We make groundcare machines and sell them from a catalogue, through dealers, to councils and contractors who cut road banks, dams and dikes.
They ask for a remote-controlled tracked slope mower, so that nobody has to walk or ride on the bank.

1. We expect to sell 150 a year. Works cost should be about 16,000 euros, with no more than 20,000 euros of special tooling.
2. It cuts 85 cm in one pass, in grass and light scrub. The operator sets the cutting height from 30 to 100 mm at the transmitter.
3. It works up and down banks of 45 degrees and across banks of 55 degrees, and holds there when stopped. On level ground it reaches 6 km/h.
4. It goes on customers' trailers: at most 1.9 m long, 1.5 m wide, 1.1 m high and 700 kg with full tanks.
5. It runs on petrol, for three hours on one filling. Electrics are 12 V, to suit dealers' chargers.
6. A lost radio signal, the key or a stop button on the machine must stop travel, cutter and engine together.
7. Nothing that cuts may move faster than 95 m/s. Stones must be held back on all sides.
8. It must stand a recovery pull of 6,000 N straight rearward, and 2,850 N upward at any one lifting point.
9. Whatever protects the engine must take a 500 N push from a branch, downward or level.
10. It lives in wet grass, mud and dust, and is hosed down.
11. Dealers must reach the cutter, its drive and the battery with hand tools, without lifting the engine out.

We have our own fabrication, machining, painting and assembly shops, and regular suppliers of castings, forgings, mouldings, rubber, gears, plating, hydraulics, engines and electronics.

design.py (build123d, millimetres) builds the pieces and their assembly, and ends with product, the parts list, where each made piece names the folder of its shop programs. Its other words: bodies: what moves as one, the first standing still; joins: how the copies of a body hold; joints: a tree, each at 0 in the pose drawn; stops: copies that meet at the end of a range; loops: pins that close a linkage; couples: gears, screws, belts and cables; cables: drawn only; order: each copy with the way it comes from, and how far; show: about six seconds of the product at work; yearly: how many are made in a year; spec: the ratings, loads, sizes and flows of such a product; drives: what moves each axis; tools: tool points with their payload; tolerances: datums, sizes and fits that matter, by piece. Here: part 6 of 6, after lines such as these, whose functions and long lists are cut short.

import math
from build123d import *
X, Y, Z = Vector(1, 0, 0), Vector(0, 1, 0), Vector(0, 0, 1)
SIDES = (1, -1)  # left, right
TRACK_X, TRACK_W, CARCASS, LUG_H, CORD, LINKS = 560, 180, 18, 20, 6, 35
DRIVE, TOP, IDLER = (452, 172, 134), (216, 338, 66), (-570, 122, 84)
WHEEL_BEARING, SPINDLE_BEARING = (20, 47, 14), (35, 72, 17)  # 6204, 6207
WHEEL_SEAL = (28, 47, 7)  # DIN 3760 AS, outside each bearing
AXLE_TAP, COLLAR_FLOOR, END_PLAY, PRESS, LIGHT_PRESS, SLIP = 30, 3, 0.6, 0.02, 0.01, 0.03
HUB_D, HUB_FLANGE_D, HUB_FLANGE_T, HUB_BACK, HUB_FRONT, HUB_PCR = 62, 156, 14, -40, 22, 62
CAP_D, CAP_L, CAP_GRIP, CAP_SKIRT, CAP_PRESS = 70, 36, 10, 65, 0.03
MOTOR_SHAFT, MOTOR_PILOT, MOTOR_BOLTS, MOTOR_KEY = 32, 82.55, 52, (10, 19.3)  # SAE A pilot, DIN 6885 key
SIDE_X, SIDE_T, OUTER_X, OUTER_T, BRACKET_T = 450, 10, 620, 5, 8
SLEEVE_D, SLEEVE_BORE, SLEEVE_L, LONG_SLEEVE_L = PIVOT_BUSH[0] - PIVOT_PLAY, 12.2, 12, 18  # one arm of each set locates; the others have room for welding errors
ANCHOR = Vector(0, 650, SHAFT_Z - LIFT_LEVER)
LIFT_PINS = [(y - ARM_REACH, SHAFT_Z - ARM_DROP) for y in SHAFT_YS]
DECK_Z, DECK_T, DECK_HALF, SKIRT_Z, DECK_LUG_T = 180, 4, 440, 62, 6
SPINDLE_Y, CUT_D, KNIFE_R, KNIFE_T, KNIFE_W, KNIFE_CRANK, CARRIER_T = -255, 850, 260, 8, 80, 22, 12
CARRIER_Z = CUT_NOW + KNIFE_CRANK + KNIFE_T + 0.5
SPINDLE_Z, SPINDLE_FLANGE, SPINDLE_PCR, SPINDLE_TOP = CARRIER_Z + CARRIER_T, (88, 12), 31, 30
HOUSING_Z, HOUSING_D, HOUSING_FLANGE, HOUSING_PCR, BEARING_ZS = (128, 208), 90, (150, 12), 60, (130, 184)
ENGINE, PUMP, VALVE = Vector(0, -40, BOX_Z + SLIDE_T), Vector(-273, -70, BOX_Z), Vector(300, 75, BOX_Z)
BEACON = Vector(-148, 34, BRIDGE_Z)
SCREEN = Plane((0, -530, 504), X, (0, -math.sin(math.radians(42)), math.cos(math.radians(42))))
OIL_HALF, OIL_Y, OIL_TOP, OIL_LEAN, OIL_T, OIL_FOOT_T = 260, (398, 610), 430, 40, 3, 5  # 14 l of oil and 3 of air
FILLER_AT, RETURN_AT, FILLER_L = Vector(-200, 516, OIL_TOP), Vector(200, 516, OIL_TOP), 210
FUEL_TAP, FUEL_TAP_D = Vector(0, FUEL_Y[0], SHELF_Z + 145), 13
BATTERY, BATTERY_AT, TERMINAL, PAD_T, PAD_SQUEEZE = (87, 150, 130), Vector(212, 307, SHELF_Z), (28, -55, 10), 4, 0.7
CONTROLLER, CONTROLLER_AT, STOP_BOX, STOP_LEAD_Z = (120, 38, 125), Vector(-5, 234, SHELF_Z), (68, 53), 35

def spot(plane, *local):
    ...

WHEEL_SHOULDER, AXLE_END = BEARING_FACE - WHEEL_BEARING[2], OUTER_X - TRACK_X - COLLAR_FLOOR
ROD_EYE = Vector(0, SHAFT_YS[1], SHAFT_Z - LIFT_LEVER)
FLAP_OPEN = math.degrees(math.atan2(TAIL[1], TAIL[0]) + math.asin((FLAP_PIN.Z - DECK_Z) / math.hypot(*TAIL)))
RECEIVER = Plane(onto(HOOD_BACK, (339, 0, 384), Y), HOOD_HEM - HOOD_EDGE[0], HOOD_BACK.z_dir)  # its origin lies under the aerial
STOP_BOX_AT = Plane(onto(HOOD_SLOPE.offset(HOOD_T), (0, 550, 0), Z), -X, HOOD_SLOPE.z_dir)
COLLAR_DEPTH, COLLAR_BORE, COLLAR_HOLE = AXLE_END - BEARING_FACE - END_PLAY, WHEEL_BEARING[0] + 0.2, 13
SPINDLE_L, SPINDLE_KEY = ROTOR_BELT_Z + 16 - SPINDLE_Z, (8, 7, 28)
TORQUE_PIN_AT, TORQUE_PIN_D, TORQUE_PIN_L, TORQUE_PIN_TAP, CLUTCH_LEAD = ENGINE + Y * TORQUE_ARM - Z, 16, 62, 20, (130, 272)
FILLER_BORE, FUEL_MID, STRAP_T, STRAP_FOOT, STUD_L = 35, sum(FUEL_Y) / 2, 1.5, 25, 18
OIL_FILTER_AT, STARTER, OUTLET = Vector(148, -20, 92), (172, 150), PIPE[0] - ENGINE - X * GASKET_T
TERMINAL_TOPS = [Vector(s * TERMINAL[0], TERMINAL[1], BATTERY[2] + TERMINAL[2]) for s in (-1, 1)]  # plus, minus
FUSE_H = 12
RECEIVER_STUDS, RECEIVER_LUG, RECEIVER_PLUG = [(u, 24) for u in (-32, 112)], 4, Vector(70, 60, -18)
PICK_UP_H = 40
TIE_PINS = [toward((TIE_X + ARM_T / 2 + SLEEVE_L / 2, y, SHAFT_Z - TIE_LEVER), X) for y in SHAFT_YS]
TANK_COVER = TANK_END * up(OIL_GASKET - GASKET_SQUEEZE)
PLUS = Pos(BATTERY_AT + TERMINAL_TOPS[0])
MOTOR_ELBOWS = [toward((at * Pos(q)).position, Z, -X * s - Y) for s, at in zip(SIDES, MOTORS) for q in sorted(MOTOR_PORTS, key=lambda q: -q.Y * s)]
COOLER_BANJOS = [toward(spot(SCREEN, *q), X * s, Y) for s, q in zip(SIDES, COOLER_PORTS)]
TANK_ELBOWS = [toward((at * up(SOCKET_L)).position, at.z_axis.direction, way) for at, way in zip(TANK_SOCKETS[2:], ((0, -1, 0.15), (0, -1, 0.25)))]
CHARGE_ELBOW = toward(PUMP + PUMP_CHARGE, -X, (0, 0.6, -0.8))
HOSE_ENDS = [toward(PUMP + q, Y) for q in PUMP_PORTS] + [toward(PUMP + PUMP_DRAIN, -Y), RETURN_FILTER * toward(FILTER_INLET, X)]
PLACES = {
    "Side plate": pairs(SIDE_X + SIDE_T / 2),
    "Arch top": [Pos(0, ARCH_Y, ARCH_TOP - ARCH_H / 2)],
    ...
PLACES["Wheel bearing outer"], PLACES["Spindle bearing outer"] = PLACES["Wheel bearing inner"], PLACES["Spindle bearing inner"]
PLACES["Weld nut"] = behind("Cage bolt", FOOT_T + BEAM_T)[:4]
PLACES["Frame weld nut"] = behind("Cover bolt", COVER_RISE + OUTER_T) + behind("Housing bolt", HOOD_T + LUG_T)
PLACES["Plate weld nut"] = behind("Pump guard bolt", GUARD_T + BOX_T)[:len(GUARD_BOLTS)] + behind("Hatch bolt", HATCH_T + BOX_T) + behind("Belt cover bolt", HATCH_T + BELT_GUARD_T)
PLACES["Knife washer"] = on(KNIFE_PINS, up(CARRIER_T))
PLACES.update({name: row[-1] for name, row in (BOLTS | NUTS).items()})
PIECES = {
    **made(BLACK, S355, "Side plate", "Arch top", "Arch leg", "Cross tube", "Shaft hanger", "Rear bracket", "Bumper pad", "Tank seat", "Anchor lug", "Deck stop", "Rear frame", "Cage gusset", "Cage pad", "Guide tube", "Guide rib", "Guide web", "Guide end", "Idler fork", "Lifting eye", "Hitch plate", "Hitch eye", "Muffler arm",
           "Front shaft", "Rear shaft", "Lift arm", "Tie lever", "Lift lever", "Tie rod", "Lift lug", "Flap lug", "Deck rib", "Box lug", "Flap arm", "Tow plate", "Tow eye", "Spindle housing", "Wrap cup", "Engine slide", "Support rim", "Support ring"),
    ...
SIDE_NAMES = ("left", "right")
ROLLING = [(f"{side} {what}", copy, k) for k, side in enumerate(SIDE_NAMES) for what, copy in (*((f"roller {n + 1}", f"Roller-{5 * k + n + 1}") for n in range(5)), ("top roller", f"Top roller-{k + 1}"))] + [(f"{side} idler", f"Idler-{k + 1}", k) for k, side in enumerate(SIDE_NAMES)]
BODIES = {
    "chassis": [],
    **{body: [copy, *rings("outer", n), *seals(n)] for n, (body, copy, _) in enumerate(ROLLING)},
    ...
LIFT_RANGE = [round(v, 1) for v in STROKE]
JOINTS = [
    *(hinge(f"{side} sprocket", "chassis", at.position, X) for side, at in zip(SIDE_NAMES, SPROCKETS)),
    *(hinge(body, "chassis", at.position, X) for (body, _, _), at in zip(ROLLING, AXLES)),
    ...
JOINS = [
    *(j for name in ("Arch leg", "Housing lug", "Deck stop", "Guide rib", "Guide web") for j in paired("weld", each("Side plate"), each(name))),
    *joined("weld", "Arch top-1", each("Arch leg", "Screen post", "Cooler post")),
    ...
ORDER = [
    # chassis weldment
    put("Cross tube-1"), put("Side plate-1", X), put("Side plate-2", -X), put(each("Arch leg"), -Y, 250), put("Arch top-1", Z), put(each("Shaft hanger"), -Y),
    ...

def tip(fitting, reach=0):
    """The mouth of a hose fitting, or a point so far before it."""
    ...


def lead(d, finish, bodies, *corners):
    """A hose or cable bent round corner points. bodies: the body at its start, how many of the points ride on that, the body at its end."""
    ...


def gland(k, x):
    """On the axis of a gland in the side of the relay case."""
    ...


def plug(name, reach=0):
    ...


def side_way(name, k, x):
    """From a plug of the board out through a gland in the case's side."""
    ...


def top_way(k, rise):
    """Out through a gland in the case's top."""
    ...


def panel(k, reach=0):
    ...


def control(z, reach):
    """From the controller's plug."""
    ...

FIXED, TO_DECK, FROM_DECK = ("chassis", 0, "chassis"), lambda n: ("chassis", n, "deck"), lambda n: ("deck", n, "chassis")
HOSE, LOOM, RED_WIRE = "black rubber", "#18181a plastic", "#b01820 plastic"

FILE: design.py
HOSE_Z, PLUS_END, MINUS_END = tip(MOTOR_ELBOWS[0]).Z, PLUS.position + Z * FUSE_H, BATTERY_AT + TERMINAL_TOPS[1]
BRAKE_PORTS = [Vector(s * (SIDE_X - 180), DRIVE[0] - 60, DRIVE[1] + 28) for s in SIDES]
PICK_UP = PLACES["Fuel pick-up"][0].position + Z * PICK_UP_H
# Oil: the charge pump draws from the tank; each pump section and its motor form a closed loop; the case drain returns through cooler and filter.
#   Charge pressure releases both brakes through the brake valve, which drains them straight to the tank when it drops.
# Each hose and lead to the deck has slack for its 100 of lift. The small hoses' fittings, the cable lugs, the ties and the plugs
# that part the housing's two leads are left out
# Rails, all 12 V from the battery (16 Ah) and the engine's alternator (26 A), behind the terminal fuse (125 A) and the main switch:
#   starter, 90 A for seconds, 16 mm2; board, behind the supply fuse (50 A), 10 mm2; each has its own minus lead to the battery.
#   F1 7.5 A, LOGIC: controller, receiver, beacon, sounder and the stop circuit. F5 10 A: cooler fan (6 A), switched by its thermostat.
#   F2 25 A: lift actuator (20 A), reversed by K2 and K3, which short it when both drop.
#   RUN, 14 A in work, lies behind two stop relays in series, K1 and K5. It feeds
#     F3 7.5 A: blade clutch (4.2 A), switched by K4; the blade brake closes when it drops;
#     F4 7.5 A: the controller's outputs to both pump solenoids (1.8 A each), brake valve (1.7 A) and the coils of K2, K3, K4 and K6;
#     F6 7.5 A: the engine's ignition, injection and fuel pump (4 A); F7 15 A: starter solenoid, switched by K6.
# The coils of K1 and K5 are fed through the receiver's stop contact, the main switch's second pole and one contact each of the stop button.
# The controller reads both relays' break contacts, and allows no start unless both have dropped. The button, the key or a lost radio
# signal thus centres the pumps, sets the track brakes, stops the lift, drops the clutch and stops the engine.
CABLES = [
    # pump to left motor, pump to right motor
    lead(20, HOSE, FROM_DECK(3), tip(HOSE_ENDS[1]), tip(HOSE_ENDS[1], 84), (130, 135, 390), (290, 255, HOSE_Z), tip(MOTOR_ELBOWS[0], 50), tip(MOTOR_ELBOWS[0])),
    lead(20, HOSE, FROM_DECK(3), tip(HOSE_ENDS[0]), tip(HOSE_ENDS[0], 114), (90, 165, 390), (245, 262, HOSE_Z), tip(MOTOR_ELBOWS[1], 113), tip(MOTOR_ELBOWS[1])),
    lead(20, HOSE, FROM_DECK(3), tip(HOSE_ENDS[2]), tip(HOSE_ENDS[2], 50), (-360, 150, 480), (-280, 230, HOSE_Z), tip(MOTOR_ELBOWS[2], 50), tip(MOTOR_ELBOWS[2])),
    lead(20, HOSE, FROM_DECK(3), tip(HOSE_ENDS[3]), tip(HOSE_ENDS[3], 60), (-165, 152, 480), (-195, 280, HOSE_Z), tip(MOTOR_ELBOWS[3], 113), tip(MOTOR_ELBOWS[3])),

    # suction, drain to cooler, cooler to tank
    lead(26, HOSE, FROM_DECK(2), tip(CHARGE_ELBOW), tip(CHARGE_ELBOW, 130), (-440, 90, 365), tip(TANK_ELBOWS[1], 120), tip(TANK_ELBOWS[1])),
    lead(20, HOSE, FROM_DECK(2), tip(HOSE_ENDS[4]), tip(HOSE_ENDS[4], 65), (-220, -340, 470), tip(COOLER_BANJOS[1], 120), tip(COOLER_BANJOS[1])),
    lead(20, HOSE, FIXED, tip(COOLER_BANJOS[0]), tip(COOLER_BANJOS[0], 47), (330, -365, 420), (425, -270, 350), (425, 140, 350), (360, 215, 430), (320, 300, 466), tip(HOSE_ENDS[5], 75), tip(HOSE_ENDS[5])),
    # charge pressure to the brake valve, valve to the tank, valve to both brakes
    lead(10, HOSE, ("deck", 0, "deck"), PUMP + (52, 30, 120), (-184, -40, 460), (-184, 150, 428), (195, 150, 425), (228, 110, 420), VALVE + (-35, 35, 80)),
    lead(16, HOSE, FROM_DECK(2), VALVE + (-35, 10, 45), VALVE + (-90, 10, 45), (190, 315, 425), tip(TANK_ELBOWS[0], 110), tip(TANK_ELBOWS[0])),
    lead(10, HOSE, FROM_DECK(2), VALVE + (15, 70, 25), VALVE + (15, 105, 25), (170, 205, 245), (180, 270, 240), (270, 355, 205), BRAKE_PORTS[0]),
    lead(10, HOSE, FROM_DECK(2), VALVE + (-15, 70, 25), (285, 185, 365), (200, 245, 385), (-120, 245, 385), (-150, 292, 250), (-272, 335, 225), BRAKE_PORTS[1]),
    # fuel: pick-up to tap, tap to engine
    lead(8, HOSE, FIXED, PICK_UP, PICK_UP + Z * 50, (90, FUEL_MID, 600), FUEL_TAP + Y * 50, FUEL_TAP + Y * 12),
    lead(10, HOSE, TO_DECK(3), FUEL_TAP - Y * 24, FUEL_TAP - Y * 50, (110, 180, 560), (-40, 110, 560), ENGINE + (-40, 125, 214)),
    # battery plus to the main switch, minus to the engine and to the board, main switch to the starter, and through its fuse to the board
    lead(8, RED_WIRE, FIXED, PLUS_END, PLUS_END + Z * 36, (-60, 244, 628), gland(5, -110), gland(5, -240), panel(0, 24) + Z * 11, panel(0) + Z * 11),
    lead(8, LOOM, TO_DECK(3), MINUS_END - Y * 4.5, MINUS_END + (0, -4.5, 40), (210, 195, 640), (35, 140, 650), (30, 122, 570), ENGINE + (30, 125, 224)),
    lead(8, LOOM, FIXED, MINUS_END + Y * 4.5, MINUS_END + (0, 4.5, 70), (150, 268, 664), (-160, 276, 674), (-215, 280, 712), *top_way(1, 60)[::-1], plug("supply") - X * 7.5),
    lead(8, RED_WIRE, TO_DECK(5), panel(0) - Z * 11, panel(0, 24) - Z * 11, gland(4, -240), gland(4, -110), (-60, 190, 618), (150, 160, 620), (214, 76, 640), ENGINE + (STARTER[0] + 42, STARTER[1] - 34, 245)),
    lead(6, RED_WIRE, FIXED, panel(0, FUSE_H), panel(0, FUSE_H + 24), plug("supply")),
    # main switch's second pole, stop button and sounder
    lead(4, LOOM, FIXED, panel(0, -8) - Z * 11, plug("key", 30), plug("key")),
    lead(6, LOOM, FIXED, plug("stop"), *top_way(0, 54), (-275, 315, 690), (-258, 330, 510), (-278, 420, 495), (-250, 530, 480), (-205, 562, 480), (-172, 545, 505), (-170, 535, 605), spot(STOP_BOX_AT, 90, 0, STOP_LEAD_Z), spot(STOP_BOX_AT, 11, 0, STOP_LEAD_Z)),
    lead(4, LOOM, FIXED, panel(1), panel(1, 17), plug("sounder")),
    # board to actuator, clutch, fan, engine and controller
    lead(8, LOOM, ("chassis", 7, "actuator"), *side_way("actuator", 2, -104), (-104, 186, 500), (-98, 188, 410), (-60, 262, 320), (64, 275, 285), (64, 320, 200), ANCHOR + (64, -200, 0)),
    lead(8, LOOM, TO_DECK(6), *side_way("clutch", 1, -119), (-119, 176, 470), (-112, 172, 420), (-95, 235, 345), (CLUTCH_LEAD[0], 200, CLUTCH_LEAD[1]), (CLUTCH_LEAD[0], 80, CLUTCH_LEAD[1]), (44, ENGINE.Y + 44, CLUTCH_LEAD[1])),
    lead(8, LOOM, FIXED, *side_way("fan", 3, -86), (-86, 186, 530), (-76, 195, 425), (-70, 290, 415), (-280, 290, 400), (-380, 215, 330), (-432, 140, 320), (-432, -290, 320), (-260, -380, 338), (-150, -422, 345), spot(SCREEN, 0, -5, -165), spot(SCREEN, 0, -5, -104)),
    lead(8, LOOM, TO_DECK(4), plug("engine"), *top_way(2, 50), (-135, 285, 715), (-95, 190, 635), (-70, 110, 590), ENGINE + (-70, 124, 244)),
    lead(8, LOOM, FIXED, *side_way("controller", 0, -125), (-75, 207, 475), (0, 195, 475), (105, 166, 462), *control(34, 36)[::-1]),
    # controller to the actuator's potentiometer, receiver, brake valve, engine, both pump sections and beacon
    lead(5, LOOM, ("chassis", 4, "actuator"), *control(46, 66), (140, 195, 440), (100, 260, 340), (78, 290, 215), (78, 350, 200), ANCHOR + (78, -200, 0)),
    lead(6, LOOM, FIXED, *control(56, 70), (160, 200, 500), (270, 205, 490), (275, 300, 490), (290, 420, 500), spot(RECEIVER, *(RECEIVER_PLUG + Y * 22)), spot(RECEIVER, *RECEIVER_PLUG)),
    lead(6, LOOM, TO_DECK(4), *control(67, 66), (165, 208, 525), (290, 205, 515), VALVE + (0, 80, 130), VALVE + (0, 42, 130)),
    lead(8, LOOM, TO_DECK(3), *control(78, 65), (140, 195, 565), (60, 115, 525), ENGINE + (60, 124, 179)),
    lead(6, LOOM, TO_DECK(4), *control(90, 30), (99, 186, 542), (-40, 172, 520), (-140, 125, 480), (-215, 100, 468), PUMP + (26, 130, 120), PUMP + (26, 92, 120)),
    lead(6, LOOM, TO_DECK(4), *control(101, 30), (99, 186, 553), (-70, 168, 540), (-215, 125, 580), PUMP + (26, 140, 235), PUMP + (26, 92, 235)),
    lead(6, LOOM, FIXED, *control(112, 40), (105, 262, 638), (-100, 262, 642), (-150, 255, 690), (-200, 335, 735), (-256, 236, 824), (-332, 60, 814), (-316, 30, 836), (-228, 34, 886), BEACON - Z * 40, BEACON),
]


def held(*seats, general="ISO 2768-mK"):
    """Turned seats, each with its diameter as drawn, its place along z, and the band that it is held to."""
    return {"general": general, "features": [{"at": [0, d / 2, z], "size": size, "ra": 1.6} for d, z, size in seats]}


FINE = "ISO 2768-fH"  # where lengths set a wheel's end play: 0.2 to 1.2
TRACK_RPM = 7e6 / 60 / (2 * math.pi * (DRIVE[2] + CORD))  # 7 km/h
product = {
    "name": "Radio-controlled tracked slope mower",
    "yearly": 150,
    "pieces": PIECES,
    "bodies": BODIES,
    "joins": JOINS,
    "joints": JOINTS,
    "loops": [{"between": ["actuator rod", "rear shaft"], "at": list(ROD_EYE), "axis": list(X)},  # the deck's weight seats the pin in the round end of the lever's slot
              {"between": ["tie rod", "front shaft"], "at": list(TIE_PINS[0].position), "axis": list(X)},
              {"between": ["deck", "front shaft"], "at": [0, *LIFT_PINS[0]], "axis": list(X)}],
    "stops": [{"joint": "flap", "at": 0, "between": ["Flap arm-1", "Stop screw-1"]}, {"joint": "flap", "at": round(FLAP_OPEN, 1), "between": ["Flap arm-1", "Deck top-1"]}],
    "couples": [*({"follows": body, "drive": f"{SIDE_NAMES[k]} sprocket", "between": [copy, f"Support rim-{2 * k + 1}"], "belt": f"Rubber track-{k + 1}"} for body, copy, k in ROLLING),
                {"follows": "rotor", "drive": "crankshaft", "between": ["Spindle pulley-1", "Clutch-1"], "belt": "Rotor belt-1"},
                {"follows": "pump shaft", "drive": "crankshaft", "between": ["Pump pulley-1", "Crank pulley-1"], "belt": "Pump belt-1"},
                {"follows": "belt idler", "drive": "crankshaft", "between": ["Belt idler pulley-1", "Crank pulley-1"], "belt": "Pump belt-1", "crossed": True}],
    "drives": [*({"joint": f"{side} sprocket", "by": [f"Track motor-{k + 1}", f"Motor shaft-{k + 1}"], "rated": 400, "peak": 590, "speed": round(6 * TRACK_RPM), "brake": True} for k, side in enumerate(SIDE_NAMES)),
               {"joint": "crankshaft", "by": ["Engine-1", "Crankshaft-1"], "rated": 44, "peak": 49, "speed": 21600},
               {"joint": "deck lift", "by": ["Lift actuator-1", "Actuator rod-1"], "rated": 6000, "peak": 7500, "speed": 8, "brake": True}],
    "tools": [{"on": "Knife carrier-1", "at": [0, SPINDLE_Y, CARRIER_Z], "payload_kg": 0}],
    "cables": CABLES,
    "order": ORDER,
    "show": [{"move": {"deck lift": LIFT_RANGE[1], "crankshaft": 720}, "seconds": 1.5},
             {"move": {"left sprocket": 360, "right sprocket": 360, "crankshaft": 2160, "flap": 25}, "seconds": 2},
             {"move": {"deck lift": LIFT_RANGE[0], "crankshaft": 3240, "flap": 0}, "seconds": 1.5},
             {"move": {"left sprocket": 540, "right sprocket": 180, "crankshaft": 4320, "deck lift": 0}, "seconds": 1.5}],
    "spec": {"size": [1640, 1300, None], "grams": 580000, "volts": 12, "use": "vehicle, outdoor",
             "loads": [{"on": "Tow eye-1", "newtons": 6000, "way": list(Y)}, {"on": "Lifting eye-1", "newtons": 2850, "way": list(Z)},
                       {"on": "Hitch eye-1", "newtons": 5630, "way": list(X)}],  # its weight when towed uphill; half of it on one sling; its pull on the rope across 55 degrees
             "flows": [{"of": "hydraulic oil", "bar": 0.7, "in": list(RETURN_AT - Z * OIL_T), "out": list(TANK_COVER.position), "bore": 15}]},
    "tolerances": {**{name: held(*((WHEEL_BEARING[1] - PRESS, s * (WHEEL_SHOULDER + 7), "JS6") for s in SIDES), general=FINE) for name in ("Roller", "Top roller", "Idler")},  # N6 on 47
                   **{name: held((WHEEL_BEARING[0] - SLIP, 0, "js7"), general=FINE) for name in ("Roller axle", "Idler axle")},  # f7 on 20
                   "Axle collar": held((COLLAR_BORE, COLLAR_DEPTH / 2, "JS10"), (WHEEL_SEAL[0], COLLAR_DEPTH / 2, "h9"), general=FINE),
                   "Spindle housing": held((SPINDLE_BEARING[1] + PRESS, BEARING_ZS[0] + 8 - DECK_Z, "JS7"), (SPINDLE_BEARING[1] - LIGHT_PRESS, BEARING_ZS[1] + 8 - DECK_Z, "JS6")),  # H7 and K6 on 72
                   "Spindle": held((SPINDLE_BEARING[0] + LIGHT_PRESS, BEARING_ZS[0] + 8 - SPINDLE_Z, "js6"), (SPINDLE_BEARING[0] - PRESS, BEARING_ZS[1] + 8 - SPINDLE_Z, "js6"), (SPINDLE_TOP - LIGHT_PRESS, SPINDLE_L - 2, "js6")),  # k6 and g6 on 35, h6 on 30
                   **{name: held((SLEEVE_D, SLEEVE_L / 2, "js8")) for name in ("Pivot sleeve", "Long pivot sleeve")},
                   "Sprocket hub": held((HUB_D, HUB_FRONT - CAP_GRIP / 2, "js6"), (MOTOR_SHAFT, 0, "H7")), "Hub cap": held((HUB_D - CAP_PRESS, CAP_GRIP / 2, "JS6"))},
}
